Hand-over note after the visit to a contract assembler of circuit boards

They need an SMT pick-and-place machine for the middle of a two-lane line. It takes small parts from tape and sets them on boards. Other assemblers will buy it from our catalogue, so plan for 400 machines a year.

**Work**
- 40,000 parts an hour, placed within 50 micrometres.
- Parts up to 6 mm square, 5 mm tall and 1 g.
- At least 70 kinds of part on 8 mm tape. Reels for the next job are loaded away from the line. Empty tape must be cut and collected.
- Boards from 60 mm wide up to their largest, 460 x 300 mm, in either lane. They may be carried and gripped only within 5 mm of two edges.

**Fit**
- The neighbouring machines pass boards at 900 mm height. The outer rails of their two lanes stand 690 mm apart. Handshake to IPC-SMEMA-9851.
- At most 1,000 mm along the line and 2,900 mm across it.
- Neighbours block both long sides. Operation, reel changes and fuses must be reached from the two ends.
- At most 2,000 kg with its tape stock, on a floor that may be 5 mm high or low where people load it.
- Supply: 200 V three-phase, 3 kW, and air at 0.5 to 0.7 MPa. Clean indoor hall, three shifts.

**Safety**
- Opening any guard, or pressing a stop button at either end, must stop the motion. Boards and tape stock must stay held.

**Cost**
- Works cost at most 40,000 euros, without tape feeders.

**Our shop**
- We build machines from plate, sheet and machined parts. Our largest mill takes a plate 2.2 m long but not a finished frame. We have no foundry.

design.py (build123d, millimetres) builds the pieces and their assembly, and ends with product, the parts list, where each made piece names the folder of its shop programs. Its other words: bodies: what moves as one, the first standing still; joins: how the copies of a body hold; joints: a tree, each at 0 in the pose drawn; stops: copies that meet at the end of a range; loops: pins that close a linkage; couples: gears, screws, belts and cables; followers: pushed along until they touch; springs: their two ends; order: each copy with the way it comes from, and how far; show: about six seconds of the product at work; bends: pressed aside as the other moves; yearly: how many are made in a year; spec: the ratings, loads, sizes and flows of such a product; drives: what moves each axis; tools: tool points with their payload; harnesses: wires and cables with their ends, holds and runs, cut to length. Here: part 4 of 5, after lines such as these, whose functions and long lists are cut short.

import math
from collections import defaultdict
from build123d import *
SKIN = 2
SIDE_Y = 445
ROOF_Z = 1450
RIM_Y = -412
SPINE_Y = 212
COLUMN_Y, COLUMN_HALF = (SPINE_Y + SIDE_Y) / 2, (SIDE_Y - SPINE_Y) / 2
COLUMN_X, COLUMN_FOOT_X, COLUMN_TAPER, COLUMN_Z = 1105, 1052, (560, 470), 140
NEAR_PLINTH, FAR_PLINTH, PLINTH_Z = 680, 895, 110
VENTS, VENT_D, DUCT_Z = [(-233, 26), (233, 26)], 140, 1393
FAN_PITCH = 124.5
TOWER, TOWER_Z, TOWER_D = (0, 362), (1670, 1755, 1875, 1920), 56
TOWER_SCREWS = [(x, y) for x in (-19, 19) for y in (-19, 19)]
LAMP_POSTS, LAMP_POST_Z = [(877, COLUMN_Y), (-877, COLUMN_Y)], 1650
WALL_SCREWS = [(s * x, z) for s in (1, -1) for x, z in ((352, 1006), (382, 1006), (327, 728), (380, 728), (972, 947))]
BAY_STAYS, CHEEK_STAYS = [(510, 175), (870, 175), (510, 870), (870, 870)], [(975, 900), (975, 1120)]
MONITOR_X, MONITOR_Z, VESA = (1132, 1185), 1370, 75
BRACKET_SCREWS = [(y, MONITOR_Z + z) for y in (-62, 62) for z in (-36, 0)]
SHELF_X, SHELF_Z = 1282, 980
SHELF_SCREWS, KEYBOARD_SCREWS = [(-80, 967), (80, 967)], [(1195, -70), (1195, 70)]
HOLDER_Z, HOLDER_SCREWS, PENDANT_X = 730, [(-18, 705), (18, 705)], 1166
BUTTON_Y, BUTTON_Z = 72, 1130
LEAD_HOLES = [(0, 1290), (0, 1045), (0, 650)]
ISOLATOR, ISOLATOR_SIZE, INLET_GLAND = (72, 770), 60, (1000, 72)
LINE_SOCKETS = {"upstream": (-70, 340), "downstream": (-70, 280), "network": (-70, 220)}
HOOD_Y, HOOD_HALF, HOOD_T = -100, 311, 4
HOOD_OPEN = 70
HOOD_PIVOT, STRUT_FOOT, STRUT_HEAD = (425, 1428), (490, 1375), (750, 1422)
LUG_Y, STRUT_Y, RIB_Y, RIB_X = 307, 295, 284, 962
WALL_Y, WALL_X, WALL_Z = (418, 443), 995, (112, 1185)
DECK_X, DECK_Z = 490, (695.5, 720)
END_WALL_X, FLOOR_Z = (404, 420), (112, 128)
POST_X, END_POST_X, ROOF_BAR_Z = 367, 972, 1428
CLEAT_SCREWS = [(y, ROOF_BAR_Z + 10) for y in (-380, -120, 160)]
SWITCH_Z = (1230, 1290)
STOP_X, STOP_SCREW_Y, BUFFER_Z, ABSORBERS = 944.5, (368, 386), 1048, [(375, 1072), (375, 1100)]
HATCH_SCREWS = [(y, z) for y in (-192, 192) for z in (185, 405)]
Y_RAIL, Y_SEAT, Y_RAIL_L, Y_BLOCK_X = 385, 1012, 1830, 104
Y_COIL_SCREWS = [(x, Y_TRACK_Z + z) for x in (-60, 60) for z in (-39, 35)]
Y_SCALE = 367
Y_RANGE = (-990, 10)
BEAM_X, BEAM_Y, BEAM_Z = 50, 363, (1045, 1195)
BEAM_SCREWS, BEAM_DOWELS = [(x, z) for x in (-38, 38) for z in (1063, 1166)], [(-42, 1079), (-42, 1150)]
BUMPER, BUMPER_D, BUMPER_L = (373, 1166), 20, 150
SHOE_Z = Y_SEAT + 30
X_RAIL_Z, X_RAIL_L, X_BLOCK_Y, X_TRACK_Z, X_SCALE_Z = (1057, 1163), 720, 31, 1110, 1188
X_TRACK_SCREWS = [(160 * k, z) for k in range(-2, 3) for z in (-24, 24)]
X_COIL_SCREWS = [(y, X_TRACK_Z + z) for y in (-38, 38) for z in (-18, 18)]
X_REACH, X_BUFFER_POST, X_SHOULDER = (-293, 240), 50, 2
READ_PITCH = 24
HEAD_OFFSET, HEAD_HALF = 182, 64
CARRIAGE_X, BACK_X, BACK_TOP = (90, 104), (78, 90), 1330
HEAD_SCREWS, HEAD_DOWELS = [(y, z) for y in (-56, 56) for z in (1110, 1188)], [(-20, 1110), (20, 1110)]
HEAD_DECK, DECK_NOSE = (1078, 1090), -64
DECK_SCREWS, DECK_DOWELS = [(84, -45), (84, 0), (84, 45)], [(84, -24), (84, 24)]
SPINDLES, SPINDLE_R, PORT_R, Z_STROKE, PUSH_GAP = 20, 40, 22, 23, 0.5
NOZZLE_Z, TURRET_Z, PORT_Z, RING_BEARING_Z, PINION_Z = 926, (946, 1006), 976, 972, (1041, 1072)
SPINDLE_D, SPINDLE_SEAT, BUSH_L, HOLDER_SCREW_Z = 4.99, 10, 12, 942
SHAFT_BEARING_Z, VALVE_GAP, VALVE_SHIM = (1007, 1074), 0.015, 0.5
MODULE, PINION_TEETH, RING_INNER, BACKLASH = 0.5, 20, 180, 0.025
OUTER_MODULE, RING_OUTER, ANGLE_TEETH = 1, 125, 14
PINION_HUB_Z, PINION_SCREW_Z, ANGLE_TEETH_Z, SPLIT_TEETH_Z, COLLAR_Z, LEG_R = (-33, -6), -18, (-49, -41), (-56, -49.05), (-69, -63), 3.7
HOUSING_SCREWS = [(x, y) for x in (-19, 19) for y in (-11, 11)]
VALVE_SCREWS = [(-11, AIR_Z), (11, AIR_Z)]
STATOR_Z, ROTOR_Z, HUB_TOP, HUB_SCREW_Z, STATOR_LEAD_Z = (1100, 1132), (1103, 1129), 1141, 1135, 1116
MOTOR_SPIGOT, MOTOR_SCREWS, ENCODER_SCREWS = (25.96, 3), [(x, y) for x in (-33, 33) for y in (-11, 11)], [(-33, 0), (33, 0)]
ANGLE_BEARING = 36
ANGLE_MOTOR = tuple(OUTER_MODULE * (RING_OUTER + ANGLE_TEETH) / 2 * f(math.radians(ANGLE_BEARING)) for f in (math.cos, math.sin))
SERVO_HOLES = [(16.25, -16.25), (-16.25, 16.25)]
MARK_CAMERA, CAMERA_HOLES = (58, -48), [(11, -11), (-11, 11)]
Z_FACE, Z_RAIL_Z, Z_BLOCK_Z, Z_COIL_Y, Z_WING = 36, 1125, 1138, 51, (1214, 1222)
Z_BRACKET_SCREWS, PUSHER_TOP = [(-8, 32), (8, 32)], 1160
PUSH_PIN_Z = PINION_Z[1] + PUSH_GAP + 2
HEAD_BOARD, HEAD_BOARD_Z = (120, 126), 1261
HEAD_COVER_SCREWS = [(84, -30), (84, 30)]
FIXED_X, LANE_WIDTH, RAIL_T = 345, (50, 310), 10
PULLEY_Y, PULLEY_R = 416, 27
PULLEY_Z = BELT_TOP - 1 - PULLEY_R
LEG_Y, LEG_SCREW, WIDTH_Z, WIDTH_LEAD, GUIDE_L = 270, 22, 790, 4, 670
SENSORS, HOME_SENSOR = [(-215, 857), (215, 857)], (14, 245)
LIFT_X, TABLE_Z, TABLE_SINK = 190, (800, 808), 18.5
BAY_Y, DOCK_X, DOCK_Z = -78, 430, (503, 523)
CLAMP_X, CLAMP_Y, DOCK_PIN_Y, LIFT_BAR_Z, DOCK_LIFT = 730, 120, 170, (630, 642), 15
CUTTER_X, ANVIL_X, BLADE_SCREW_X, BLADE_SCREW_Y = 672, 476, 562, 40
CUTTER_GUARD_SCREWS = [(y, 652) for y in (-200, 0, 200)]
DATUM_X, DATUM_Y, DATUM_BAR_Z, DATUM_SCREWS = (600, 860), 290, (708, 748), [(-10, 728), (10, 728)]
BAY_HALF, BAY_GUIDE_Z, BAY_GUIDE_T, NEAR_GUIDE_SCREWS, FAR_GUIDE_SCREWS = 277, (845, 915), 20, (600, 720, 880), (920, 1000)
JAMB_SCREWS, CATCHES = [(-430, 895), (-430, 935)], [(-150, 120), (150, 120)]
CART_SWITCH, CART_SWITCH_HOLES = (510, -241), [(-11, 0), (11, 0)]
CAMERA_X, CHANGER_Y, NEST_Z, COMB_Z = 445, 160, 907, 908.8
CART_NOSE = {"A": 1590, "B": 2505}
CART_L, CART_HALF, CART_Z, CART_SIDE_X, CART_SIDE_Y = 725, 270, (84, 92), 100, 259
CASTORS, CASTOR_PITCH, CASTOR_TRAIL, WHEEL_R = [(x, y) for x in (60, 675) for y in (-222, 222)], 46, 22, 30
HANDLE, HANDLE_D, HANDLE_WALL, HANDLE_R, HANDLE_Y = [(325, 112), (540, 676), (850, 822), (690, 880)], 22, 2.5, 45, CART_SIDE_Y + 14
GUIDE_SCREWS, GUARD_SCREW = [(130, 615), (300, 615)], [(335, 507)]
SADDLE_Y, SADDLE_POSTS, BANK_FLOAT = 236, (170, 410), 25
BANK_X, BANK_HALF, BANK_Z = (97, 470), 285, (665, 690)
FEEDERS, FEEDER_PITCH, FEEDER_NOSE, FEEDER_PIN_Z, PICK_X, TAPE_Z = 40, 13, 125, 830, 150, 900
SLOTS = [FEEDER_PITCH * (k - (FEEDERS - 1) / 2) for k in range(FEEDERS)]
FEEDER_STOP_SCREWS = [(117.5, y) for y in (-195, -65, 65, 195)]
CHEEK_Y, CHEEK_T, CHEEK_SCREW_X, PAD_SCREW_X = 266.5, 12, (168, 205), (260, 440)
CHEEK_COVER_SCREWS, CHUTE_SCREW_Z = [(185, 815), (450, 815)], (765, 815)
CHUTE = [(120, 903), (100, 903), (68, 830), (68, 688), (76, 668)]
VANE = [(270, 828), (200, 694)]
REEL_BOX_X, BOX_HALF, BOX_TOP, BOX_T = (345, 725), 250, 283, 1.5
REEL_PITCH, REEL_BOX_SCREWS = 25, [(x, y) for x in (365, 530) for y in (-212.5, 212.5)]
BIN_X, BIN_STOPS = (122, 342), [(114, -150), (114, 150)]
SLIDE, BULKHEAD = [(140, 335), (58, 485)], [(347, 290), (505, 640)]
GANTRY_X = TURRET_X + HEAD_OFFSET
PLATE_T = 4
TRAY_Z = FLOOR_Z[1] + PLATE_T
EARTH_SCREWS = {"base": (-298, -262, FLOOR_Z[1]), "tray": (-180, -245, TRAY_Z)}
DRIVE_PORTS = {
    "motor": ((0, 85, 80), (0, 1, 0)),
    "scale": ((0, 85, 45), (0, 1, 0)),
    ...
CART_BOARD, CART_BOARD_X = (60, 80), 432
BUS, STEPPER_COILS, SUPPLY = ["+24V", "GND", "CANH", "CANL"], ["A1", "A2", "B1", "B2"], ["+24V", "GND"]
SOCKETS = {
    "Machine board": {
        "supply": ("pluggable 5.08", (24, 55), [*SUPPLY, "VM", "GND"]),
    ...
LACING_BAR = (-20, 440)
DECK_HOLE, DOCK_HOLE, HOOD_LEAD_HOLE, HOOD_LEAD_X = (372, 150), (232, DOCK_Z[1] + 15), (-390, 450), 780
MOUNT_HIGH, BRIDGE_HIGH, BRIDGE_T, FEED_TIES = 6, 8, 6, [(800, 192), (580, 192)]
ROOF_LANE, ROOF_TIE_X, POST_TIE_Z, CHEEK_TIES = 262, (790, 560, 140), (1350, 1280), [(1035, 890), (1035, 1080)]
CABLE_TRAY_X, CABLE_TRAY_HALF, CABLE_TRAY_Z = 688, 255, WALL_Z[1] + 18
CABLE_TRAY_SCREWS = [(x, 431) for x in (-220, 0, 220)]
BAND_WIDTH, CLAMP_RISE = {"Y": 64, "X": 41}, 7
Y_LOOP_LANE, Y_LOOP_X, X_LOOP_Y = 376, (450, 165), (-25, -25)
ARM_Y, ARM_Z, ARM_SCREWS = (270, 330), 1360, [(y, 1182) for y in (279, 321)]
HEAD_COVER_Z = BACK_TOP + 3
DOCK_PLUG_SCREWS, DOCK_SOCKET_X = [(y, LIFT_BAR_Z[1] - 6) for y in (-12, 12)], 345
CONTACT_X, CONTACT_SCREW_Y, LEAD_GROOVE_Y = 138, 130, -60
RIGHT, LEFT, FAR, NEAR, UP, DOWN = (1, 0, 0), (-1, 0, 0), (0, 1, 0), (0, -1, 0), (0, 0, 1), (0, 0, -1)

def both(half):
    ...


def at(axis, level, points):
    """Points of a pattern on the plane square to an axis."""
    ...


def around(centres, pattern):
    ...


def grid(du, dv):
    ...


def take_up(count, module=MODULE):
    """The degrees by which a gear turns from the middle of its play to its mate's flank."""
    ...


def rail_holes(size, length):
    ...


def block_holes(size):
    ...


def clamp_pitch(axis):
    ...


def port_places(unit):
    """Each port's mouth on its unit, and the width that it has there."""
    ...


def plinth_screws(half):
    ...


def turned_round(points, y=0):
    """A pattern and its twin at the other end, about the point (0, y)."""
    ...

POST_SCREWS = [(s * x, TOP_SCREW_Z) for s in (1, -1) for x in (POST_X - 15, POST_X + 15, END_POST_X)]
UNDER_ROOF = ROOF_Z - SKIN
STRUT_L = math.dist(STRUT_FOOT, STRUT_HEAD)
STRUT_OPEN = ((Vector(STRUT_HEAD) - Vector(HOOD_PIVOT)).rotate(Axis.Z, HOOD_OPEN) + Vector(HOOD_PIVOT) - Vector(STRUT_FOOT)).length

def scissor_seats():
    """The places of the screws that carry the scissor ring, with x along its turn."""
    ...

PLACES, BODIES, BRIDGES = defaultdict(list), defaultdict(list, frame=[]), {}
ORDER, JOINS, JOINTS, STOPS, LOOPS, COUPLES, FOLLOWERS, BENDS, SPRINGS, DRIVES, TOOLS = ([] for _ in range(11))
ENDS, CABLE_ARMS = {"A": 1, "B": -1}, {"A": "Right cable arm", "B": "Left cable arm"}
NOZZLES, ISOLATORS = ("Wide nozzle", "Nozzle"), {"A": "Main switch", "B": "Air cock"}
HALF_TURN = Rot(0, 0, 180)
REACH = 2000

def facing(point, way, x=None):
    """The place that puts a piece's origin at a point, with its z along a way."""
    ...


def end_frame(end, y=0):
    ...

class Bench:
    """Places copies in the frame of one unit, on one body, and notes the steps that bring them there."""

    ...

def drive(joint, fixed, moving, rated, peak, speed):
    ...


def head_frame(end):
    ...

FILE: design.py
def fit_gantry(end):
    s, frame = ENDS[end], Bench(end_frame(end) * Pos(GANTRY_X, 0))
    gantry = frame.joint(f"Y {end}", "slide", (0, Y_RAIL, SHOE_Z), RIGHT, range=Y_RANGE)
    beam = gantry.aside(f"gantry {end}")
    section = beam.put("Beam")
    Bench(body=gantry.body).joint(f"X {end}", "slide", (s * (GANTRY_X - BEAM_X), BAY_Y, X_TRACK_Z), FAR, range=[y - BAY_Y for y in X_REACH])
    slide = Bench(head_frame(end), f"X {end}", beam.steps)
    for z in X_RAIL_Z:
        beam.put("X rail", facing((-BEAM_X, 0, z), LEFT, FAR), LEFT)
        beam.screws("M4x20", [(-BEAM_X - 9.7, y, z) for y in rail_holes("15", X_RAIL_L)], RIGHT)
    track = beam.put("X magnet track", facing((-BEAM_X, 0, X_TRACK_Z), LEFT, FAR), LEFT)
    beam.screws("M4x12", at("x", -BEAM_X - 3.5, around([(0, X_TRACK_Z)], X_TRACK_SCREWS)), RIGHT)
    beam.put("X scale", facing((-BEAM_X, 0, X_SCALE_Z), LEFT, FAR), LEFT, "glue", section)

    # The carriage runs on from the rails' ends, so that its blocks bear the magnets' pull
    carriage, blocks = slide.aside(f"carriage {end}"), [(y, z) for y in both(X_BLOCK_Y) for z in X_RAIL_Z]
    plate = carriage.put("Carriage")
    for y, z in blocks:
        carriage.put("X block", facing((HEAD_OFFSET - BEAM_X, y, z), LEFT, FAR), RIGHT)
    coil = carriage.put("X coil", way=RIGHT)
    carriage.screws("M4x12", at("x", CARRIAGE_X[0] + 6.5, around(blocks, block_holes("15")) + X_COIL_SCREWS), RIGHT)
    carriage.put("Read head", facing((CARRIAGE_X[1], 0, X_SCALE_Z), RIGHT, FAR), RIGHT)
    carriage.screws("M3x25", [(CARRIAGE_X[1] + 19, y, X_SCALE_Z) for y in both(READ_PITCH / 2)], LEFT)
    # The far buffer stands on a post, and stops the head short of the cable tray
    carriage.put("Buffer post", facing((CARRIAGE_X[0] + 7, s * HEAD_HALF, BUFFER_Z), (0, s, 0), UP), (0, s, 0))
    for t, y in ((s, HEAD_HALF + X_BUFFER_POST), (-s, HEAD_HALF)):
        carriage.put("X buffer", facing((CARRIAGE_X[0] + 7, t * y, BUFFER_Z), (0, t, 0)), (0, t, 0))
    for y, z in HEAD_DOWELS:
        carriage.put("Dowel", facing((CARRIAGE_X[0] + 12, y, z), LEFT), LEFT, "press", plate)
    slide.bring(carriage, FAR)
    drive(slide.body, track, coil, 150, 450, 2500)

    for t in (1, -1):
        for x, z in BEAM_DOWELS:
            beam.put("Dowel", facing((x, t * (BEAM_Y - 10), z), (0, t, 0)), (0, t, 0), "press", section)
    sides = ((end_frame(end), -s), (end_frame(end) * HALF_TURN, s))
    for turn, _ in sides:
        side = beam.on(place=turn)
        side.put("Shoe", way=FAR)
        side.screws("M8x25", at("y", BEAM_Y + 11, BEAM_SCREWS), NEAR)
        side.put("Read head", facing((0, Y_SCALE, SHOE_Z), DOWN, RIGHT), DOWN)
        side.screws("M3x25", [(x, Y_SCALE, SHOE_Z - 19) for x in both(READ_PITCH / 2)], UP)
    gantry.bring(beam)
    gantry.screws("M5x16", at("z", SHOE_Z + 11, around(grid(2 * Y_BLOCK_X, 2 * Y_RAIL), block_holes("20"))), DOWN)

    # With the gantry on its guides, each coil slides in from the track's end on a plastic sheet
    for turn, ahead in sides:
        side, way = gantry.on(place=turn), (ahead, 0, 0)
        coil = side.put("Y coil", moves=[(-130 * ahead, 0, 0), (0, 0, REACH)])
        for pair in (Y_COIL_SCREWS[:2], Y_COIL_SCREWS[2:]):
            side.screws("M5x30", at("y", BEAM_Y, pair), FAR, out=[(pair[0][0], 0, 0), (0, 0, REACH)])
        side.screws("M8x30", [(85 * ahead, *BUMPER)], (-ahead, 0, 0), "Set screw")
        side.put("Bumper strut", facing((70 * ahead, *BUMPER), way), way, travel=60)
        side.put("Gantry damper", facing(((70 + BUMPER_L) * ahead, *BUMPER), way, UP), way, travel=60)
    drive(gantry.body, f"Y magnet track-{1 + (end == 'A')}", coil, 600, 1680, 2500)


def fit_angle_servo(head, end, ring_gear):
    """A servo, shaft down, with the halves of its pinion sprung against opposite flanks."""
    name, face, play = f"angle rotor {end}", HEAD_DECK[1], take_up(ANGLE_TEETH, OUTER_MODULE)
    place, unit = facing((*ANGLE_MOTOR, face), DOWN, FAR), head.aside(name)
    shaft = unit.joint(name, "hinge", place.position, UP)
    motor = [unit.copy("Servo", place), shaft.copy("Servo rotor", place)]
    unit.step(motor)
    hub, loose = (shaft.on(place=Pos(*ANGLE_MOTOR, face) * Rot(0, 0, ANGLE_BEARING + turn)) for turn in both(play))
    pinion = hub.put("Angle pinion", way=DOWN)
    hub.screws("M3x3", [(7, 0, PINION_SCREW_Z)], LEFT, "Set screw")
    for piece in ("Scissor pinion", "Torsion spring", "Pinion collar"):
        loose.put(piece, way=DOWN)
    loose.screws("M3x4", [(-6.5, 0, sum(COLLAR_Z) / 2)], RIGHT, "Set screw")
    head.bring(unit)
    head.screws("M4x12", at("z", face + 5, around([ANGLE_MOTOR], SERVO_HOLES)), DOWN)
    COUPLES.append({"follows": name, "drive": f"angle {end}", "ratio": -RING_OUTER / ANGLE_TEETH, "between": [pinion, ring_gear]})
    drive(f"angle {end}", *motor, 1.35, 4.1, 2000)


def fit_ring_gear(angle, end, bearing):
    unit = angle.aside(f"ring gear {end}")
    ring_gear = unit.put("Ring gear", join="glue", to=bearing)
    scissor = unit.aside(f"scissor ring {end}")
    scissor.put("Scissor ring", Rot(0, 0, 2 * take_up(RING_INNER)))
    scissor.step([scissor.copy("Scissor spring", seat * facing((2, 0, -1.85), RIGHT)) for seat in scissor_seats()])
    unit.bring(scissor, DOWN)
    unit.step([unit.copy("Scissor screw", seat * Rot(180, 0, 0)) for seat in scissor_seats()], DOWN)
    angle.bring(unit)
    return ring_gear


def build_turret(head, end):
    """The turret and its twenty sprung spindles, which turn by the ring gear's lead over the turret."""
    turret = head.joint(f"turret {end}", "hinge", (0, 0, SHAFT_BEARING_Z[0]), UP).aside(f"turret {end}")
    drum = turret.put("Turret")
    turret.put("Turret shaft", way=DOWN, join="press", to=drum)
    bores = [turret.on(place=Rot(0, 0, 90 + k * 360 / SPINDLES) * Pos(SPINDLE_R, 0)) for k in range(SPINDLES)]
    for bore in bores:  # each pair is reamed in line after pressing; the upper bush is the spring's thrust face
        for z, way in ((TURRET_Z[0], DOWN), (TURRET_Z[1] - BUSH_L, UP)):
            bore.put("Spindle bush", Pos(0, 0, z), way, "press", drum)
    turret.put("Valve shim", Pos(0, 0, SHAFT_BEARING_Z[0] - VALVE_SHIM))  # chosen to give the valve's gap
    angle = turret.on(head.body).joint(f"angle {end}", "hinge", (0, 0, RING_BEARING_Z), UP)
    inner, outer = angle.bearing("Ring bearing", Pos(0, 0, RING_BEARING_Z), turret.body, UP)
    JOINS.append([inner, drum, "glue"])  # retaining compound on both rings leaves the thin bearing its play
    ring_gear = fit_ring_gear(angle, end, outer)
    pinions, travel = [], {"slide": [-Z_STROKE, 0], "turn": [-180, 180]}
    for k, bore in enumerate(bores):
        spindle = bore.joint(f"spindle {end}{k + 1}", "turn-slide", (0, 0, PORT_Z), UP, range=travel)
        tube = spindle.put("Spindle")
        holder = spindle.put("Nozzle holder", way=DOWN)
        spindle.screws("M2x2", [(4.5, 0, HOLDER_SCREW_Z)], LEFT, "Set screw")
        spring = bore.put("Spindle spring", Pos(0, 0, TURRET_Z[1]))
        pinions.append(spindle.put("Spindle pinion", Rot(0, 0, 180 / PINION_TEETH + take_up(PINION_TEETH)), join="press", to=tube))
        nozzle = spindle.put(NOZZLES[k % 2], Pos(0, 0, NOZZLE_Z), DOWN, "clamp", holder)
        SPRINGS.append({"copy": spring, "from": [turret.body, bore.point((0, 0, TURRET_Z[1]))], "to": [spindle.body, bore.point((0, 0, PINION_Z[0]))]})
        COUPLES.append({"follows": f"{spindle.body}.turn", "drive": angle.body, "ratio": RING_INNER / PINION_TEETH, "between": [pinions[-1], ring_gear]})
        if k == 0:
            TOOLS.append({"on": nozzle, "at": bore.point((0, 0, NOZZLE_Z)), "payload_kg": 0.005})
    return turret, ring_gear, pinions


def fit_pusher(side, name):
    unit = side.aside(name)
    unit.put("Z bracket")
    unit.put("Z rail", facing((0, Z_FACE, Z_RAIL_Z), FAR, UP), FAR)
    unit.screws("M3x8", [(0, Z_FACE + 3, Z_RAIL_Z + z) for z in rail_holes("mini 9", 60)], NEAR)
    slide = unit.joint(name, "slide", (0, Z_FACE, Z_BLOCK_Z), UP, range=[-Z_STROKE - PUSH_GAP, 0])
    slide.put("Z block", facing((0, Z_FACE, Z_BLOCK_Z), FAR, UP), DOWN)
    motor = [unit.copy("Voice coil magnet", Pos(0, Z_COIL_Y, Z_WING[0])), slide.copy("Voice coil", Pos(0, Z_COIL_Y, PUSHER_TOP))]
    ram = slide.aside(f"{name} ram")
    pusher = ram.put("Pusher")
    pin = ram.put("Push pin", facing((0, Z_FACE, PUSH_PIN_Z), FAR), FAR, "press", pusher)
    ram.step(motor)
    slide.bring(ram, FAR)
    slide.screws("M3x8", [(x, Z_FACE + 15.2, Z_BLOCK_Z + z) for z, x in block_holes("mini 9")], NEAR)
    unit.screws("M3x12", [(x, Z_COIL_Y, Z_WING[1]) for x in both(7)], DOWN)
    side.bring(unit, FAR)
    side.screws("M4x20", at("z", HEAD_DECK[0], Z_BRACKET_SCREWS), UP)
    drive(name, *motor, 6, 18, 1000)
    return pin


def fit_head(end):
    carriage = Bench(head_frame(end), f"X {end}")
    back = carriage.aside(f"head back {end}")
    plate = back.put("Head back")
    for x, y in DECK_DOWELS:
        back.put("Dowel", Pos(x, y, HEAD_DECK[1] - 8), DOWN, "press", plate)
    carriage.bring(back, moves=[(-20, 0, 0), (0, 0, 400)])
    carriage.screws("M6x16", at("x", BACK_X[0] + 6.5, HEAD_SCREWS), RIGHT)
    head, (low, top) = carriage.aside(f"head {end}"), HEAD_DECK
    turret, ring_gear, pinions = build_turret(head, end)
    housing = head.put("Valve housing")
    for z, way in zip(SHAFT_BEARING_Z, (DOWN, UP)):
        _, outer = head.bearing("Shaft bearing", Pos(0, 0, z), turret.body, way)
        JOINS.append([outer, housing, "press"])
        if way == DOWN:
            head.on(turret.body).put("Bearing spacer")
    head.put("Head deck")
    head.screws("M3x16", at("z", top - 3.5, HOUSING_SCREWS), DOWN)
    for place in turned_round([MARK_CAMERA]):  # one on each side, to see the whole board and every feeder
        head.put("Mark camera", Pos(*place, top))
        head.screws("M3x16", at("z", low, around([place], CAMERA_HOLES)), UP)
    pins = [fit_pusher(head, f"Z {end}1"), fit_pusher(head.on(place=HALF_TURN), f"Z {end}2")]
    # Either pusher presses whichever spindle is under it; each is paired with the one that it reaches next
    for k, pinion in enumerate(pinions, 1):
        FOLLOWERS.append({"joint": f"spindle {end}{k}.slide", "between": [pinion, pins[0 < k - 1 <= SPINDLES // 2]], "toward": 1})
    case = head.put("Motor housing")
    head.screws("M4x20", at("z", low, MOTOR_SCREWS), UP)
    stator = head.put("Turret stator", Pos(0, 0, STATOR_Z[0]), UP, "glue", case)
    head.bring(turret, DOWN)
    shaft = head.on(turret.body)
    hub = shaft.put("Rotor hub")
    drive(turret.body, stator, shaft.put("Turret rotor", Pos(0, 0, ROTOR_Z[0]), UP, "glue", hub), 0.8, 2.4, 3600)
    shaft.put("Shaft washer", Pos(0, 0, HUB_TOP))
    shaft.screws("M6x12", [(0, 0, HUB_TOP + 3)], DOWN)
    shaft.screws("M3x4", [(11.5, 0, HUB_SCREW_Z)], LEFT, "Set screw")
    shaft.put("Encoder disc", Pos(0, 0, HUB_TOP - 3), UP, "glue", hub)
    head.put("Turret encoder", Pos(0, 0, STATOR_Z[1]))
    head.screws("M3x8", at("z", STATOR_Z[1] + 3, ENCODER_SCREWS), DOWN)
    fit_angle_servo(head, end, ring_gear)
    head.put("Head valve", way=LEFT)
    head.screws("M3x20", at("x", DECK_NOSE - 14, VALVE_SCREWS), RIGHT)
    carriage.bring(head, moves=[(0, 0, -10), (-20, 0, 0), (0, 0, 600)])
    carriage.screws("M5x20", at("z", low, DECK_SCREWS), UP, out=[(0, 0, -100), (REACH, 0, 0)])
    carriage.on(place=facing((BACK_X[0], 0, HEAD_BOARD_Z), LEFT, NEAR)).board("Head board", HEAD_BOARD)
    carriage.put("Head cover")
    carriage.screws("M4x10", at("z", HEAD_COVER_Z, HEAD_COVER_SCREWS), DOWN, "Button screw")


def fit_band_clamps(end):
    s, base = ENDS[end], Bench()
    for piece in ("Tray riser", "Cable tray"):
        base.put(piece, Pos(s * CABLE_TRAY_X, 0))
    base.screws("M5x25", at("z", CABLE_TRAY_Z, around([(s * CABLE_TRAY_X, 0)], CABLE_TRAY_SCREWS)), DOWN, "Button screw")
    gantry = Bench(Pos(s * GANTRY_X, 0), f"Y {end}")
    gantry.put(CABLE_ARMS[end])
    gantry.screws("M5x10", at("x", s * (BEAM_X + 3), ARM_SCREWS), (-s, 0, 0), "Button screw")
    for axis, bench, place in (
        ("Y", base, facing((s * Y_LOOP_X[0], Y_LOOP_LANE, CABLE_TRAY_Z), UP, FAR)),
        ("Y", gantry, facing((s * Y_LOOP_X[1], Y_LOOP_LANE, ARM_Z), DOWN, FAR)),
        ("X", gantry, Pos(0, X_LOOP_Y[0], BEAM_Z[1])),
        ("X", gantry.on(f"X {end}"), Pos(0, BAY_Y + X_LOOP_Y[1], HEAD_COVER_Z)),
    ):
        seat = bench.on(place=place)
        seat.put(f"{axis} band clamp", travel=40)
        seat.screws("M3x20", [(x, 0, 2 * CLAMP_RISE) for x in both(clamp_pitch(axis) / 2)], DOWN)


def guide_place(end, z):
    """A bay guide lies turned over at the second end."""
    return Pos(0, 0, z + BAY_GUIDE_T / 2) * Rot(0, 0 if ENDS[end] > 0 else 180, 0)


def fit_column(end):
    s, station = ENDS[end], Bench(end_frame(end, COLUMN_Y))
    column, inside = station.aside(f"column {end}"), COLUMN_X - SKIN
    cover = column.put("Column cover")
    cheek = column.put("Column cheek", Pos(0, s * (SKIN / 2 - COLUMN_HALF)), (0, -s, 0), "weld", cover)
    column.put("Inlet plate", way=DOWN, join="weld", to=[cover, cheek])
    square = Bench(steps=column.steps)
    for n, (x, z) in enumerate(CHEEK_TIES, 4):
        square.bridge(f"climb {end}{n}", cheek, (s * x, SPINE_Y + SKIN, z), FAR, UP)
    for z in BAY_GUIDE_Z:
        square.put("Far guide", guide_place(end, z), NEAR)
        square.screws("M4x12", [(s * x, SPINE_Y + SKIN, z + BAY_GUIDE_T / 2) for x in FAR_GUIDE_SCREWS], NEAR)
    column.put("Gland", facing((*INLET_GLAND, COLUMN_Z + SKIN), UP), travel=40)
    column.put("Gland nut", facing((*INLET_GLAND, COLUMN_Z), DOWN), DOWN)
    column.put(ISOLATORS[end], facing((inside, *ISOLATOR), LEFT, FAR), LEFT)
    column.put(f"{ISOLATORS[end]} handle", facing((COLUMN_X, *ISOLATOR), RIGHT, UP), RIGHT)
    for name, place in LINE_SOCKETS.items():
        column.put("Network socket" if name == "network" else "Line socket", facing((COLUMN_FOOT_X, *place), RIGHT), RIGHT)
        column.put("Button nut", facing((COLUMN_FOOT_X - SKIN, *place), LEFT), LEFT)
    for y, z in LEAD_HOLES:
        column.put("Grommet", facing((COLUMN_X, y, z), RIGHT), RIGHT)
    monitor = column.aside(f"monitor {end}")
    monitor.step([monitor.copy("Monitor"), monitor.copy("Screen", facing((MONITOR_X[1] - 2, 0, MONITOR_Z), RIGHT, FAR))])
    monitor.put("Monitor bracket", way=LEFT)
    monitor.screws("M4x10", at("x", MONITOR_X[0] - SKIN, around([(0, MONITOR_Z)], grid(VESA, VESA))), RIGHT, "Button screw")
    column.bring(monitor, RIGHT)
    column.put("Keyboard shelf", way=RIGHT)
    holder = column.put("Pendant holder", way=RIGHT)
    for points, t in ((BRACKET_SCREWS, SKIN), (SHELF_SCREWS, SKIN), (HOLDER_SCREWS, 3)):
        nuts = [column.copy("Lock nut", facing(p, RIGHT)) for p in at("x", COLUMN_X + t, points)]
        column.step(nuts, moves=[(8, 0, 0), (0, 0, -150), (REACH, 0, 0)])
        column.screws("M4x10", at("x", inside, points), RIGHT, "Button screw")
    column.put("Keyboard", way=RIGHT)
    column.screws("M4x10", at("z", SHELF_Z - SKIN, KEYBOARD_SCREWS), UP, "Button screw")
    pendant = [column.copy("Pendant head"), column.copy("Pendant grip")]
    column.step(pendant, moves=[(0, 0, 15), (REACH, 0, 0)])
    JOINS.append([pendant[0], holder, "rests"])
    for piece, y in (("Stop button", s * BUTTON_Y), ("Start button", -s * BUTTON_Y)):
        column.put(piece, facing((COLUMN_X, y, BUTTON_Z), RIGHT), RIGHT)
        column.put("Button nut", facing((inside, y, BUTTON_Z), LEFT), LEFT)
    station.bring(column, RIGHT)
    base = Bench()
    base.screws("M5x10", [(s * x, SPINE_Y, z) for x, z in CHEEK_STAYS], FAR, "Button screw")


def close_bay(end):
    """Covers, guides and datum pads. Empty slots of a cart take dummy feeders, so that its deck shuts the gap under the hood."""
    s, base, dock = ENDS[end], Bench(), Bench(end_frame(end, BAY_Y))
    base.put("Bay cover", end_frame(end, SPINE_Y + SKIN / 2), moves=[(0, -18, 0), (s * REACH, 0, 0)])
    base.screws("M5x10", [(s * x, SPINE_Y, z) for x, z in BAY_STAYS], FAR, "Black screw")
    for piece, points, moves in (("Service cover", HATCH_SCREWS, [(5, 0, 0), (REACH, 0, 0)]), ("Cutter guard", CUTTER_GUARD_SCREWS, [(0, 0, 15), (80, 0, 0), (0, 0, 80), (REACH, 0, 0)])):
        dock.put(piece, moves=moves)
        dock.screws("M5x10", at("x", END_WALL_X[1] + SKIN, points), LEFT, "Button screw")
    for x in DATUM_X:
        for turn in (Location(), HALF_TURN):
            pad = Bench(Pos(s * x, BAY_Y) * turn)
            pad.put("Datum pad", way=NEAR, travel=40)
            pad.screws("M6x16", at("y", DATUM_Y - 5.5, DATUM_SCREWS), FAR)
    base.put("Near guide", guide_place(end, BAY_GUIDE_Z[0]), moves=[(0, 30, 0), (s * REACH, 0, 0)])
    base.screws("M5x35", [(s * x, 26 - WALL_Y[0], BAY_GUIDE_Z[0] + BAY_GUIDE_T / 2) for x in NEAR_GUIDE_SCREWS], NEAR, out=[(0, 40, 0), (s * REACH, 0, 0)])
    base.put("Bay jamb", Pos(s * (WALL_X + 1.5), 0), moves=[(0, 0, -10), (s * REACH, 0, 0)])
    base.screws("M5x10", at("x", s * (WALL_X + 3), JAMB_SCREWS), (-s, 0, 0), "Black screw")


def fit_hood_switch(end):
    near = Bench(HALF_TURN * Pos(-ENDS[end] * END_POST_X, 0))
    near.put("Hood switch")
    near.screws("M4x20", [(0, WALL_Y[0] - 12, z) for z in SWITCH_Z], FAR)


def fit_roof():
    base = Bench()
    roof = base.aside("roof")
    sheet = roof.put("Roof")
    for x in both(POST_X - 24):
        roof.put("Roof cleat", Pos(x, 0), DOWN, "weld", sheet)
    for post in (TOWER, *LAMP_POSTS):
        roof.put("Roof doubler", Pos(*post), DOWN, "weld", sheet)
    for end, s in ENDS.items():
        for x in ROOF_TIE_X:
            roof.bridge(f"roof {end} {x}", sheet, (s * x, ROOF_LANE, UNDER_ROOF), DOWN, RIGHT)
    for vent in VENTS:
        duct = roof.put("Fan duct", Pos(*vent), DOWN, "weld", sheet)
        roof.put("Fan plate", Pos(*vent), DOWN, "weld", duct)
    for vent in VENTS:
        roof.put("Fan", Pos(*vent, DUCT_Z - PLATE_T), DOWN)
    roof.screws("M4x30", at("z", DUCT_Z - PLATE_T - 25, around(VENTS, grid(FAN_PITCH, FAN_PITCH))), UP, "Button screw")
    roof.put("Tower flange", Pos(*TOWER, ROOF_Z))
    roof.screws("M4x20", at("z", ROOF_Z + 12, around([TOWER], TOWER_SCREWS)), DOWN, "Black screw")
    roof.put("Tower pole", Pos(*TOWER))
    for post in LAMP_POSTS:
        roof.put("Lamp post", Pos(*post))
    roof.step([roof.copy("Hollow screw", facing((*p, UNDER_ROOF - PLATE_T), DOWN)) for p in (TOWER, *LAMP_POSTS)], DOWN)
    base.bring(roof)
    for s in ENDS.values():
        base.screws("M5x10", at("x", s * (POST_X - 25.5), CLEAT_SCREWS), (s, 0, 0), "Button screw")


def fit_lamps():
    roof = Bench()
    tiers = {"base": TOWER_Z[0], "green": TOWER_Z[1], "yellow": TOWER_Z[1] + 40, "red": TOWER_Z[1] + 80, "cap": TOWER_Z[2]}
    roof.step([roof.copy(f"Tower {tier}", Pos(*TOWER, z)) for tier, z in tiers.items()])
    roof.step([roof.copy("Station lamp", Pos(*post, LAMP_POST_Z)) for post in LAMP_POSTS])


def fit_hood(end):
    frame = Bench(end_frame(end, HOOD_Y))
    (px, pz), (fx, fz), (hx, hz) = HOOD_PIVOT, STRUT_FOOT, STRUT_HEAD
    lid = frame.joint(f"hood {end}", "hinge", (px, 0, pz), NEAR, range=[0, HOOD_OPEN])
    hinge, hood = JOINTS[-1], lid.aside(f"hood {end}")
    pane = hood.put("Hood")
    for n, s in enumerate((-1, 1), 1):
        hood.put("Hood rib", Pos(0, s * RIB_Y), DOWN, "glue", pane)
        line = frame.on(place=Pos(fx, s * STRUT_Y, fz) * Rot(0, -math.degrees(math.atan2(hz - fz, hx - fx)), 0))
        tube = line.joint(f"strut {end}{n}", "hinge", (0, 0, 0), NEAR)
        rod = tube.joint(f"strut rod {end}{n}", "slide", (100, 0, 0), RIGHT, range=[-10, STRUT_OPEN - STRUT_L])
        hinge["holds_by"] = [tube.copy("Strut tube"), rod.copy("Strut rod")]
        hood.step(hinge["holds_by"], DOWN)
        hood.put("Strut screw", facing((hx, s * (RIB_Y + 3), hz), (0, s, 0)), (0, s, 0))
        LOOPS.append({"between": [rod.body, lid.body], "at": frame.point((hx, s * STRUT_Y, hz)), "axis": FAR})
    lid.bring(hood)
    for s in (-1, 1):
        inward, lug = (0, -s, 0), s * (LUG_Y - 4)
        frame.put("Pivot sleeve", facing((px, lug, pz), inward), moves=[(0, 0, -90), (0, 600 * s, 0)])
        frame.put("Pivot screw", facing((px, lug, pz), inward), moves=[(0, -60 * s, 0), (0, 0, -80), (0, 700 * s, 0)])
        frame.put("Strut screw", facing((fx, lug, fz), inward), inward, travel=60)


def fit_side_panels():
    far, near = Bench(), Bench(HALF_TURN)
    far.put("Far panel", way=FAR)
    panel = near.aside("near panel")
    sheet = panel.put("Near panel")
    for end in ENDS:
        panel.put("Panel rim", end_frame(end, (WALL_Y[1] - RIM_Y) / 2), NEAR, "weld", sheet)
    near.bring(panel, FAR)
    for side, cover, half in ((far, "Far plinth cover", FAR_PLINTH), (near, "Near plinth cover", NEAR_PLINTH)):
        side.put(cover, way=FAR)
        side.screws("M5x10", at("y", SIDE_Y, WALL_SCREWS + POST_SCREWS + plinth_screws(half)), NEAR, "Black screw")


def cart_frame(end):
    return end_frame(end, BAY_Y) * Pos(CART_NOSE[end], 0)


def build_cart(end):
    floor = Bench(cart_frame(end))
    cart = floor.joint(f"cart {end}", "slide", (0, 0, 0), RIGHT, range=[DOCK_X - CART_NOSE[end], 0], loose=True).aside(f"cart {end}")
    base = cart.put("Cart base")
    sides = [cart.put("Cart side", Pos(0, y), UP, "weld", base) for y in both(CART_SIDE_Y)]
    STOPS.append({"joint": cart.body, "at": DOCK_X - CART_NOSE[end], "between": [sides[0], copy_at("Dock shelf", end)]})
    cart.put("Nose bar", join="weld", to=base)
    cart.put("Cart lug", join="weld", to=sides[0])
    for piece, line in (("Waste slide", SLIDE), ("Cart bulkhead", BULKHEAD)):
        low, top = map(Vector, at("y", 0, line))
        cart.put(piece, facing(low, (top - low).cross(Vector(FAR)), top - low), UP, "weld", sides)
    handles = [cart.put("Cart handle", Pos(0, y), UP, "weld", side) for y, side in zip(both(HANDLE_Y), sides)]
    for y, side in zip(both(SADDLE_Y), sides):
        cart.put("Saddle", Pos(0, y), UP, "weld", side)
    for n, (x, y) in enumerate(CASTORS, 1):
        mount = cart.on(place=Pos(x, y, CART_Z[0]))
        axle = (CASTOR_TRAIL, 0, WHEEL_R - CART_Z[0])
        fork = mount.joint(f"swivel {end}{n}", "hinge", (0, 0, -10), UP)
        wheel = fork.joint(f"wheel {end}{n}", "hinge", axle, FAR)
        cart.step([mount.copy("Castor plate"), fork.copy("Castor fork"), wheel.copy("Castor wheel", facing(axle, FAR))], DOWN)
        mount.screws("M6x10", at("z", -3, grid(CASTOR_PITCH, CASTOR_PITCH)), UP, "Button screw")
    for s, handle in zip((-1, 1), handles):
        out, inward, face = (0, s, 0), (0, -s, 0), CART_SIDE_Y + 3
        cart.put("Cart guard", Pos(0, s * (face + 1.5)), out)
        cart.put("Cart guide", Pos(0, s * (face + 7)), out)
        cart.screws("M5x8", at("y", s * (face + 3), GUARD_SCREW), inward, "Black screw")
        cart.screws("M5x16", at("y", s * (face + 11), GUIDE_SCREWS), inward, "Button screw")
        for piece, leg, travel in (("Handle grip", HANDLE[-2:], 60), ("Tube plug", HANDLE[1::-1], 13)):
            knee, tip = map(Vector, at("y", s * HANDLE_Y, leg))
            cart.put(piece, facing(tip, tip - knee), (tip - knee).normalized(), "press", handle, travel=travel)
    reels, waste = cart.aside(f"reel box {end}"), cart.aside(f"bin {end}")
    box, trough = reels.put("Reel box"), waste.put("Bin trough", join="rests", to=base)
    for y in range(REEL_PITCH - BOX_HALF, BOX_HALF, REEL_PITCH):
        reels.put("Reel divider", Pos(0, y), UP, "weld", box)
    for s, x in zip((-1, 1), BIN_X):
        reels.put("Reel box end", Pos(0, s * (BOX_HALF + BOX_T / 2)), (0, s, 0), "weld", box)
        waste.put("Bin end", Pos(x + s * BOX_T / 2, 0), (s, 0, 0), "weld", trough)
    cart.bring(reels, RIGHT)
    cart.screws("M6x10", at("z", CART_Z[1] + BOX_T, REEL_BOX_SCREWS), DOWN, "Button screw", out=[(0, 0, 180), (REACH, 0, 0)])
    cart.screws("M6x8", at("z", CART_Z[1], BIN_STOPS), DOWN, out=[(0, 0, 40), (-REACH, 0, 0)])  # the bin stands between their heads and the reel box
    cart.bring(waste, moves=[(0, 0, 45), (-400, 0, 0)])

    # The feeder base rides on four guide screws, so that the dock can clamp it with the floor up to 5 high or low
    riding = cart.joint(f"feeder bank {end}", "slide", (SADDLE_POSTS[0], SADDLE_Y, BANK_Z[0]), UP, range=[0, BANK_FLOAT])
    bank = riding.aside(f"feeder bank {end}")
    plate = bank.put("Feeder base")
    for y in both(DOCK_PIN_Y):
        bank.put("Dock bush", Pos(CLAMP_X - DOCK_X, y, BANK_Z[0]), DOWN, "press", plate)
    bank.put("Feeder stop")
    for y in both(CHEEK_Y):
        bank.put("Cheek pad", Pos(0, y))
        bank.put("Cart cheek", Pos(0, y))
    bank.screws("M6x30", at("z", BANK_Z[0] + 7, FEEDER_STOP_SCREWS + [(x, y) for x in CHEEK_SCREW_X + PAD_SCREW_X for y in both(CHEEK_Y)]), UP)
    face = CHEEK_Y + CHEEK_T / 2
    bank.put("Cheek cover", Pos(0, -face - SKIN / 2), NEAR)
    bank.screws("M4x10", at("y", -face - SKIN, CHEEK_COVER_SCREWS), FAR, "Button screw")
    chute = bank.aside(f"chute {end}")
    sheet = chute.put("Tape chute")
    for y in both(face + SKIN / 2):
        chute.put("Chute side", Pos(0, y), RIGHT, "weld", sheet)
    for s in (-1, 1):
        top, low = (Vector(CHUTE[2][0], s * y, z) for y, z in VANE)
        chute.put("Chute vane", facing(top, Vector(RIGHT).cross(low - top), RIGHT), RIGHT, "weld", sheet)
    bank.bring(chute, LEFT)
    for s in (-1, 1):
        bank.screws("M4x10", [(FEEDER_NOSE - 7.5, s * (face + SKIN), z) for z in CHUTE_SCREW_Z], (0, -s, 0), "Button screw")
    bank.put("Contact rail", Pos(CONTACT_X, 0))
    bank.screws("M3x20", [(CONTACT_X, y, BANK_Z[0]) for y in both(CONTACT_SCREW_Y)], UP, "Button screw")
    pads = bank.put("Dock socket", Pos(DOCK_SOCKET_X, 0), DOWN)
    bank.screws("M3x16", [(DOCK_SOCKET_X, y, BANK_Z[0] - 10) for y in both(15)], UP)
    bank.on(place=facing((CART_BOARD_X, 0, BANK_Z[0]), DOWN, RIGHT)).board("Cart board", CART_BOARD)
    riding.bring(bank)
    riding.step([riding.copy("Guide screw", facing((x, y, BANK_Z[0]), DOWN)) for x in SADDLE_POSTS for y in both(SADDLE_Y)], moves=[(0, 0, -45), (-REACH, 0, 0)])
    feeders = [riding.copy("Tape feeder", Pos(0, y)) for y in SLOTS]
    riding.step(feeders, RIGHT)
    JOINS.extend([feeder, plate, "clamp"] for feeder in feeders)
    FOLLOWERS.append({"joint": riding.body, "between": [plate, f"Lift bar-{len(PLACES['Feeder base'])}"], "toward": -1})
    FOLLOWERS.append({"joint": f"contacts {end}", "between": [copy_at("Dock contacts", end), pads], "toward": 1})
    floor.bring(cart, RIGHT)


# ---- Wiring
# 200 V three-phase, 11 A: gland, main switch, main breaker; from there the power supply, the pump's starter and,
#   through two contactors in series, the motor supply and the six servo drives. Each drive has one linear motor
#   (3 A, 8.5 A peak) and that motor's read head.
# +24V, 13 A, always on, from the power supply: computer, safety relay, the drives' logic and scales, and the machine
#   board. That fuses it again for each head's logic (2 A), each cart (5 A), and as AUX (2 A) for lamps, fans, sensors,
#   the pump's starter and the valve island, whose latching valves keep carts and boards clamped through a stop.
# VM, 24 V, 20 A, 41 A peak, from the motor supply: each head board (15 A fuse) for its torque motor, angle servo and two
#   voice coils, and the machine board (5 A fuse) for four steppers and the cutters' valves (1 A fuse).
# A head board also reads its four encoders and switches its vacuum and blow-off valves.
# Stop buttons, hood switches and cart switches feed the safety relay on two channels. It has the drives brake at once,
#   which takes 0.06 s; 0.15 s later it takes their torque off and drops both contactors, whose mirror contacts it
#   reads back. Without power the drives short their motors. The start buttons reset it.
# The cameras take their power from the computer. Two reed switches on each lift, cutter and clamp go to the valve island.
# Base, tray, drives, linear motors, pump and supplies have their own earth wires; the covers are earthed by their screws.

HARNESSES = []
# Each cable: kind, diameter, and the amps in its first four cores.
MAINS, INLET, SINGLE_PHASE = ("4x1.5 cable", 8, 9), ("4x2.5 cable", 10, 11), ("3x1.5 cable", 7.5, 3.5)
MOTOR, SCALE, BUS_CABLE = ("4x0.5 screened robot cable", 6.2, 3), ("8x0.14 screened robot cable", 5.4, 0.2), ("4x0.5 twisted-pair robot cable", 5.8, 3)
LAN, USB, HOSE, AIR_MAIN = ("Cat6 flex cable", 5.5, 0.3), ("USB cable", 4, 1.5), ("PU hose 6x4", 6, 0), ("PU hose 10x7", 10, 0)
BLOW_HOSE, DRIVE_CONTROL = ("PU hose 4x2.5", 4, 0), [*SUPPLY, "STOP", "STO_1", "STO_2"]
PHASES, SAFE_CHANNELS = ["L1", "L2", "L3", "PE"], ["TEST_1", "SAFE_1", "TEST_2", "SAFE_2"]
# An inductive safety switch takes its supply from the safety relay, and gives it two self-testing outputs.
SAFE_SWITCH = ["+24V", "SAFE_2", "GND", "SAFE_1"]
CORE_COLOURS = ["brown", "black", "grey", "blue", "white", "pink", "red", "violet"]
# The free lengths of each harness, span by span.
FREE_LENGTHS = {
    "Mains inlet": [47, 615],
    "Mains feed": [690, 230, 200, 215, 260, 260, 245, 240, 255],
    "Air inlet": [47, 620],
    "Air feed": [775, 230, 200, 215, 240, 420],
    "Air main": [225],
    "Contactor feed": [131],
    "Contactor link": [122],
    "Pump lead": [215],
    "Earth of the base": [160],
    "Earth of the tray": [145],
    "Auxiliary mains": [135, 220, 265, 230, 280],
    "Motor mains": [230, 165, 260],
    "Drive mains A": [235, 190, 200, 280, 200],
    "Drive mains A1": [180],
    "Drive bus A1": [170],
    "Drive control A1": [170],
    "Drive mains A2": [180],
    "Drive bus A2": [170],
    "Drive control A2": [170],
    "Drive mains B": [430, 200],
    "Drive mains B1": [180],
    "Drive bus B1": [170],
    "Drive control B1": [170],
    "Drive mains B2": [180],
    "Drive bus B2": [170],
    "Drive control B2": [170],
    "Machine": [
        135, 135, 62, 135, 135, 185, 185, 180, 190, 220, 260, 255, 495, 155, 280, 130, 260, 125, 115, 220, 115, 155, 125, 130,
        170, 235, 170, 155, 175, 220, 165, 210, 330, 110, 230, 130, 150, 130, 150, 140, 180, 160, 155, 160, 160, 125, 220, 205,
        215, 150, 210, 150, 240, 170, 350, 190, 105, 215, 86, 230, 210, 220, 135, 230, 150, 155, 70, 170, 110, 470, 195, 195, 345,
        225, 270, 355, 200, 205, 250, 280, 140, 230, 470, 255, 530, 265, 590, 130, 1200, 145, 275, 160, 285, 245, 280, 220, 205,
        160, 335, 420, 280, 90, 270, 115, 74, 560, 240, 205, 240, 235, 165, 340, 165, 395, 175, 260, 70, 155, 46, 820, 46, 150,
        195, 210, 210, 225, 185, 520, 46, 140, 180, 190, 225, 155, 360, 285, 235, 265, 280, 200, 170, 165, 100, 150, 135, 460,
        115, 180, 235, 250, 310, 195, 315, 300, 110, 230, 130, 150, 130, 150, 140, 180, 160, 160, 160, 155, 125, 135, 200, 215,
        160, 210, 150, 240, 170, 470, 190, 105, 210, 86, 225, 210, 220, 135, 255, 150, 150, 70, 145, 110, 355, 190, 195, 345, 225,
        270, 355, 200, 205, 250, 280, 140, 230, 445, 255, 510, 265, 575, 130, 1200, 145, 275, 160, 285, 245, 280, 215, 205, 160,
        335, 420, 280, 90, 270, 115, 74, 560, 240, 205, 240, 235, 165, 340, 165, 260, 70, 155, 46, 820, 46, 150, 190, 210, 210,
        225, 185, 520, 46, 140, 175, 190, 225, 155, 360, 285, 235, 265, 280, 200, 170, 165, 100, 150, 135, 445, 115, 180, 180,
        240, 310, 190, 315,
    ],
    "Head A index": [205],
    "Head A index encoder": [105],
    "Head A angle": [130],
    "Head A angle encoder": [119],
    "Head A Z1": [135],
    "Head A Z2": [140],
    "Head A valve": [170],
    "Head A cameras": [195],
    "Head B index": [205],
    "Head B index encoder": [105],
    "Head B angle": [130],
    "Head B angle encoder": [119],
    "Head B Z1": [135],
    "Head B Z2": [135],
    "Head B valve": [170],
    "Head B cameras": [195],
    "Cart bus A": [120],
    "Feeders A": [165, 100, 90],
    "Cart bus B": [120],
    "Feeders B": [165, 100, 90],
}


def control_cable(cores, mm2=0.25, amps=0.2):
    return (f"{cores}x{mm2} cable", None, amps)

def copy_at(piece, end, k=1):
    """The k-th of one end's copies of a piece."""
    return f"{piece}-{k + (end == 'B') * len(PLACES[piece]) // 2}"


def lead(bench, on, point, out, by="lead", row=None):
    return {"on": on, "by": by, "at": bench.point(point), "out": bench.way(out), **({"row": bench.way(row)} if row else {})}


def port(unit, name, by):
    end = lead(Bench(PLACES[unit][0]), f"{unit}-1", port_places(unit)[name][0], UP, by, RIGHT)
    return {**end, "pitch": 6} if by == "ferrule" else {**end, "keyed": "printed label"}


def drive_port(end, k, name, by):
    on, (place, way) = copy_at("Servo drive", end, k), DRIVE_PORTS[name]
    return lead(Bench(PLACES["Servo drive"][int(on[-1]) - 1]), on, Vector(place) + Vector(way) * 4, way, by, RIGHT)


def socket(name, board="Machine board-1"):
    return {"board": board, "ref": f"J{list(SOCKETS[board[:-2]]).index(name) + 1}", "keyed": "printed label"}


def nets_of(name, board="Machine board"):
    return SOCKETS[board][name][2]


class Harness:
    def __init__(self, name):
        self.ends, self.holds, self.runs, self.cables, self.wires = {}, {}, [], [], []
        self.lengths = iter(FREE_LENGTHS.get(name, []))
        HARNESSES.append({"name": name, "ends": self.ends, "holds": self.holds, "runs": self.runs, "cables": self.cables, "wires": self.wires})

    def hold(self, name, bench, point, along, **how):
        self.holds[name] = {**how, "at": bench.point(point), "along": bench.way(along)}
        return name

    def mount(self, name, bench, on, point, normal, along, d, out=()):
        """A tie on a mount that is stuck to a copy; d: the bundle's diameter."""
        moves = out and [Vector(normal) * 10, *out]
        base = bench.put("Tie mount", facing(point, normal, along), normal, "glue", on, moves=moves, travel=10)
        return self.hold(name, bench, Vector(point) + Vector(normal) * (4 + d / 2), along, tie=base)

    def saddle(self, name, bench, point, normal, along, d):
        """A tie on a screwed saddle."""
        base = bench.put("Tie saddle", facing(point, normal, along), normal, travel=10)
        bench.screws("M4x8", [Vector(point) + Vector(normal) * 2], -Vector(normal), "Button screw")
        return self.hold(name, bench, Vector(point) + Vector(normal) * (MOUNT_HIGH + d / 2), along, tie=base)

    def bridge(self, name, d):
        """A tie through the welded bridge of that name."""
        copy, bench = BRIDGES[name]
        return self.hold(name, bench, (0, 0, BRIDGE_HIGH + d / 2), RIGHT, tie=copy)

    def run(self, first, *via, **how):
        """From one end or hold through further ones, and the points between them."""
        names = [first]
        for before, item in zip([first, *via], via):
            names += [next(self.lengths, 0), item] if isinstance(before, str) else [item]
        self.runs.append({"via": names, **how})

    def branch(self, name, end, *via):
        """An end, and its run from the hold where it leaves the bundle."""
        self.ends[name] = end
        self.run(*via, name)
        return name

    def cable(self, cable, start, stop, nets=()):
        kind, d, amps = cable
        colours = ["green-yellow" if net == "PE" else colour for net, colour in zip(nets, CORE_COLOURS)]
        cores = [[net, str(k), str(k), colours[k - 1], amps if k <= 4 else 0.1] for k, net in enumerate(nets, 1)]
        self.cables.append({"kind": kind, "from": start, "to": stop, **({"d": d} if d else {}), **({"cores": cores} if nets else {"amps": amps})})

    def link(self, cable, start, stop, nets=(), via=()):
        """The whole harness is one cable."""
        self.ends["from"] = start
        self.cable(cable, "from", self.branch("to", stop, "from", *via), nets)


def wire_supply():
    base, tray, out = Bench(), "Control tray-1", [(0, 0, 200), (0, -REACH, 0)]
    for end, name, cable, by, nets, floor, stop in (
        ("A", "Mains", INLET, "ferrule", PHASES, ["250", "0", "-250", "-320 200", "-320 -30"], port("Main breaker", "line", "ferrule")),
        ("B", "Air", AIR_MAIN, "fitting", (), ["-365 200", "-365 -30"], port("Air regulator", "in", "fitting")),
    ):
        station, (y, z) = Bench(end_frame(end, COLUMN_Y)), ISOLATOR
        line, load = (lead(station, f"{ISOLATORS[end]}-1", (COLUMN_X - x, y, z - ISOLATOR_SIZE / 2), DOWN, by, FAR) for x in (22, 50))
        inlet, feed = Harness(f"{name} inlet"), Harness(f"{name} feed")
        gland = inlet.hold("gland", station, (*INLET_GLAND, COLUMN_Z + 7), UP, by=copy_at("Gland", end))
        inlet.link(cable, {"by": "open", "at": station.point((*INLET_GLAND, 100)), "out": UP}, line, nets, [gland, station.point((1030, y, 480))])
        ties = [feed.saddle(f"feed {end} {x}", base, (ENDS[end] * x, WALL_Y[0], high), NEAR, RIGHT, 10) for x, high in FEED_TIES]
        ties += [feed.bridge(tie, 10) for tie in (f"inlet sill {end}", *[f"floor {place}" for place in floor])]
        feed.link(cable, load, stop, nets, [station.point((990, y / 2, 480)), station.point((920, y / 2, 230)), *ties])
    Harness("Air main").link(AIR_MAIN, port("Air regulator", "out", "fitting"), port("Valve island", "in", "fitting"))
    Harness("Contactor feed").link(MAINS, port("Main breaker", "contactor", "ferrule"), port("Line contactor", "line", "ferrule"), PHASES)
    Harness("Contactor link").link(MAINS, port("Line contactor", "load", "ferrule"), port("Contactor", "line", "ferrule"), PHASES)
    Harness("Pump lead").link(SINGLE_PHASE, port("Pump starter", "load", "ferrule"), port("Vacuum pump", "mains", "pluggable 5.08 3"), ["L1", "L2", "PE"])

    for k, (name, point) in enumerate(EARTH_SCREWS.items(), 1):
        earth = Harness(f"Earth of the {name}")
        earth.ends["stud"] = lead(base, f"Button screw M4x6-{k}", point, FAR, "ring M4", UP)
        earth.branch("terminal", port("Main breaker", name, "ferrule"), "stud")
        earth.wires.append(["PE", "terminal.1", "stud.1", "2.5 mm2 green-yellow"])

    mains = Harness("Auxiliary mains")
    first, last = (mains.mount(f"tray {x}", base, tray, (x, -175, TRAY_Z), UP, RIGHT, 14, out) for x in (-100, 30))
    mains.run(first, last)
    for name, stop, nets in (
        ("pump", port("Pump starter", "line", "ferrule"), ["L1", "L2", "PE"]),
        ("supply", port("Power supply", "mains", "pluggable 5.08 3"), ["L2", "L3", "PE"]),
    ):
        start = mains.branch(name, port("Main breaker", name, "ferrule"), first)
        mains.cable(SINGLE_PHASE, start, mains.branch(stop["on"], stop, last), nets)
    motors = Harness("Motor mains")
    via = [motors.mount(f"tray {x}", base, tray, (x, 70, TRAY_Z), UP, RIGHT, 8, out) for x in (-100, 60)]
    motors.link(SINGLE_PHASE, port("Contactor", "motors", "ferrule"), port("Motor supply", "mains", "pluggable 5.08 3"), ["L3", "L1", "PE"], via)

    for end, s in ENDS.items():
        feed = Harness(f"Drive mains {end}")
        via = [feed.mount(f"tray {x}", base, tray, (x, y, TRAY_Z), UP, RIGHT, 8, out) for x, y in ((-100, 40), (80, 40), (240, 135)) if s > 0]
        feed.link(MAINS, port("Contactor", f"load {end}", "ferrule"), drive_port(end, 1, "mains in", "pluggable 5.08 4"), PHASES, [*via, feed.bridge(f"sill {end}", 8)])
        for k in (1, 2):
            for name, cable, plug, nets in (
                ("mains", MAINS, "pluggable 5.08 4", PHASES),
                ("bus", LAN, "RJ45", ()),
                ("control", control_cable(5, 0.5, 1.5), "pluggable 3.81 5", DRIVE_CONTROL),
            ):
                Harness(f"Drive {name} {end}{k}").link(cable, drive_port(end, k, f"{name} on", plug), drive_port(end, k + 1, f"{name} in", plug), nets)


def from_board(loom, name):
    return loom.branch(f"{name} plug", socket(name), "board B" if SOCKETS["Machine board"][name][1][0] < 0 else "board A")


def from_unit(loom, unit, name, by):
    side = "A" if port_places(unit)[name][0][0] > 0 else "B"
    start = {
        "Computer": f"computer {side}",
        **dict.fromkeys(("Safety relay", "Contactor", "Line contactor"), "relay"),
        **dict.fromkeys(("Valve island", "Air regulator", "Pump starter"), "air"),
    }.get(unit, "bar A2")
    return loom.branch(f"{unit} {name}", port(unit, name, by), start)


def wire_cabinet(loom):
    base, (y, z) = Bench(), LACING_BAR
    ties = {"bar B3": -290, "bar B2": -160, "bar B1": -30, "bar A1": 30, "bar A2": 160, "bar A3": 290}
    loom.run(*[loom.hold(name, base, (x, y, z - 27), RIGHT, tie="Lacing bar-1") for name, x in ties.items()])
    for name, point, tie in (
        ("board A", (75, -60, 291), "bar A2"),
        ("board B", (-75, -60, 291), "bar B2"),
        ("computer A", (75, 110, 400), "bar A1"),
        ("computer B", (-75, 110, 400), "bar B1"),
        ("relay", (-230, 120, 360), "bar B2"),
        ("air", (-90, -200, 360), "bar B1"),
    ):
        loom.run(tie, loom.hold(name, base, point, UP if "board" in name else FAR), cover="ties")
    supply, motors = (from_unit(loom, unit, "board", "pluggable 5.08 2") for unit in ("Power supply", "Motor supply"))
    board = from_board(loom, "supply")
    loom.wires += [
        ["+24V", f"{supply}.1", f"{board}.1", "1.5 mm2 red", 5],
        ["GND", f"{supply}.2", f"{board}.2", "1.5 mm2 blue", 5],
        ["VM", f"{motors}.1", f"{board}.3", "1.5 mm2 orange", 3],
        ["GND", f"{motors}.2", f"{board}.4", "1.5 mm2 blue", 3],
    ]
    for name, unit in (("computer", "Computer"), ("relay", "Safety relay")):
        ends = from_unit(loom, "Power supply", name, "pluggable 5.08 2"), from_unit(loom, unit, "supply", "pluggable 5.08 2")
        loom.cable(control_cable(2, 0.75, 4), *ends, SUPPLY)
    for k, unit in enumerate(("Line contactor", "Contactor"), 1):
        ends = from_unit(loom, "Safety relay", f"coil {k}", "pluggable 3.81 4"), from_unit(loom, unit, "coil", "ferrule")
        loom.cable(control_cable(4), *ends, [f"COIL_{k}", "GND", f"TEST_{k}", f"MIRROR_{k}"])
    ends = from_unit(loom, "Safety relay", "computer", "pluggable 3.81 2"), from_unit(loom, "Computer", "relay", "pluggable 3.81 2")
    loom.cable(control_cable(2), *ends, ["STOPPED", "GND"])
    loom.cable(control_cable(2), from_board(loom, "pump"), from_unit(loom, "Pump starter", "coil", "ferrule"), nets_of("pump"))
    loom.cable(("3x0.25 screened cable", None, 0.1), from_board(loom, "computer"), from_unit(loom, "Computer", "bus", "pluggable 3.81 3"), nets_of("computer"))
    loom.cable(("5x0.34 screened cable", None, 0.4), from_board(loom, "valves"), from_unit(loom, "Valve island", "bus", "M12 5"), nets_of("valves"))
    loom.cable(control_cable(3, 0.14), from_board(loom, "pressure"), from_unit(loom, "Air regulator", "switch", "M8 3"), nets_of("pressure"))


def wire_reed_switches(loom, name, stop, *via):
    start = from_unit(loom, "Valve island", name, "M8 3")
    loom.cable(control_cable(3, 0.14), start, loom.branch(name, stop, *via), ["AUX", "IN", "OUT"])


def wire_lane(loom, end):
    lane, deck = Bench(end_frame(end)), DECK_Z[1]
    riser = loom.bridge(f"riser {end}", 16)
    loom.run(f"bar {end}3", riser, cover="ties")
    hole = loom.hold(f"deck {end}", lane, (*DECK_HOLE, deck), UP)
    loom.run(riser, hole)
    rail = loom.mount(f"rail {end}", lane, copy_at("Fixed rail", end), (FIXED_X + RAIL_T, LEG_Y, 880), RIGHT, FAR, 5)
    along_deck = [loom.mount(f"deck {end} {y}", lane, "Deck-1", (345, y, deck), UP, FAR, 4, [(0, 0, 25), (-25, 0, 0), (0, -REACH, 0)]) for y in (20, -150)]
    for name, piece, point, via in (("belt", "Belt motor", (385, PULLEY_Y - 21, PULLEY_Z), [rail]), ("width", "Width motor", (385, LEG_Y - 21, WIDTH_Z), [])):
        motor = loom.branch(f"{piece} {end}", lead(lane, copy_at(piece, end), point, NEAR, "JST XH 4", UP), hole, *via)
        loom.cable(control_cable(4, amps=1.2), from_board(loom, f"{name} {end}"), motor, nets_of(f"{name} {end}"))
    for k, name in enumerate(("entry", "exit")[::ENDS[end]]):
        y, z = SENSORS[k]
        sensor = loom.branch(f"{name} sensor {end}", lead(lane, copy_at("Board sensor", end, k + 1), (FIXED_X - 9, y, z - 7), DOWN), hole, *along_deck * (y < 0))
        loom.cable(control_cable(3, 0.14), from_board(loom, f"{name} {end}"), sensor, nets_of(f"{name} {end}"))
    camera = lead(Bench(end_frame(end, BAY_Y)), copy_at("Part camera", end), (CAMERA_X - 18, 32, 810), FAR, "RJ45", RIGHT)
    loom.cable(LAN, from_unit(loom, "Computer", f"part camera {end}", "RJ45"), loom.branch(f"part camera {end}", camera, hole))
    lift = lead(lane, copy_at("Lift cylinder", end), (LIFT_X + 24, 40, 760), RIGHT, "fitting")
    loom.cable(HOSE, from_unit(loom, "Valve island", f"lift {end}", "fitting"), loom.branch(f"lift {end}", lift, hole))
    wire_reed_switches(loom, f"lift switch {end}", lead(lane, copy_at("Lift cylinder", end), (LIFT_X + 10, 56, 735), FAR, "M8 3"), hole)
    tie = loom.mount(f"home tie {end}", lane, "Deck-1", (150, 195, deck), UP, RIGHT, 4, [(0, 0, 35), (0, REACH, 0)])
    home = lead(lane, copy_at("Home sensor", end), (HOME_SENSOR[0], HOME_SENSOR[1] - 7, deck + 5), NEAR)
    loom.cable(control_cable(3, 0.14), from_board(loom, f"home {end}"), loom.branch(f"home {end}", home, hole, tie), nets_of(f"home {end}"))


def wire_dock(loom, end):
    dock, shelf, (y, z) = Bench(end_frame(end, BAY_Y)), copy_at("Dock shelf", end), DOCK_HOLE
    tie = loom.mount(f"shelf {end} 442", dock, shelf, (442, y, DOCK_Z[1]), UP, RIGHT, 16, [(REACH, 0, 0)])
    fork = loom.hold(f"shelf {end} 622", dock, (622, y, DOCK_Z[1] + 12), RIGHT)
    between = loom.mount(f"shelf {end}", dock, shelf, (655, 140, DOCK_Z[1]), UP, FAR, 11, [(0, 0, 200), (REACH, 0, 0)])
    loom.run(f"bar {end}3", dock.point((340, y, z - 10)), tie, fork, between, cover="ties")
    for name, on, point, way, tie in (
        (f"cutter {end}", copy_at("Cutter cylinder", end), (CUTTER_X - 30, 60, z + 9), FAR, between),
        (f"clamp {end}1", copy_at("Clamp cylinder", end), (CLAMP_X - 5, 74 - CLAMP_Y, z + 4), FAR, between),
        (f"clamp {end}2", copy_at("Clamp cylinder", end, 2), (CLAMP_X, CLAMP_Y + 74, z + 9), FAR, fork),
    ):
        loom.cable(HOSE, from_unit(loom, "Valve island", name, "fitting"), loom.branch(name, lead(dock, on, point, way, "fitting"), tie))
    plug = loom.branch(f"dock {end}", lead(dock, copy_at("Dock plug", end), (CLAMP_X + 30, 0, LIFT_BAR_Z[1] - 27), LEFT, "Micro-Fit 2x2", FAR), between)
    loom.cable(BUS_CABLE, from_board(loom, f"dock {end}"), plug, [f"V_DOCK_{end}>+24V", *BUS[1:]])
    wire_reed_switches(loom, f"cutter switch {end}", lead(dock, copy_at("Cutter cylinder", end), (CUTTER_X - 55, 60, z + 9), FAR, "M8 3"), between)
    wire_reed_switches(loom, f"clamp switch {end}", lead(dock, copy_at("Clamp cylinder", end, 2), (CLAMP_X - 20, CLAMP_Y + 74, z + 30), FAR, "M8 3"), fork)
    switch = lead(dock, copy_at("Cart switch", end), (CART_SWITCH[0] - 18, 3 + CART_SWITCH[1], z), LEFT, "M8 4")
    switch = loom.branch(f"cart {end}", switch, f"bar {end}3", dock.point((360, -y, z - 5)), dock.point((425, -y, z)))
    loom.cable(control_cable(4), from_unit(loom, "Safety relay", f"cart {end}", "pluggable 3.81 4"), switch, SAFE_SWITCH)
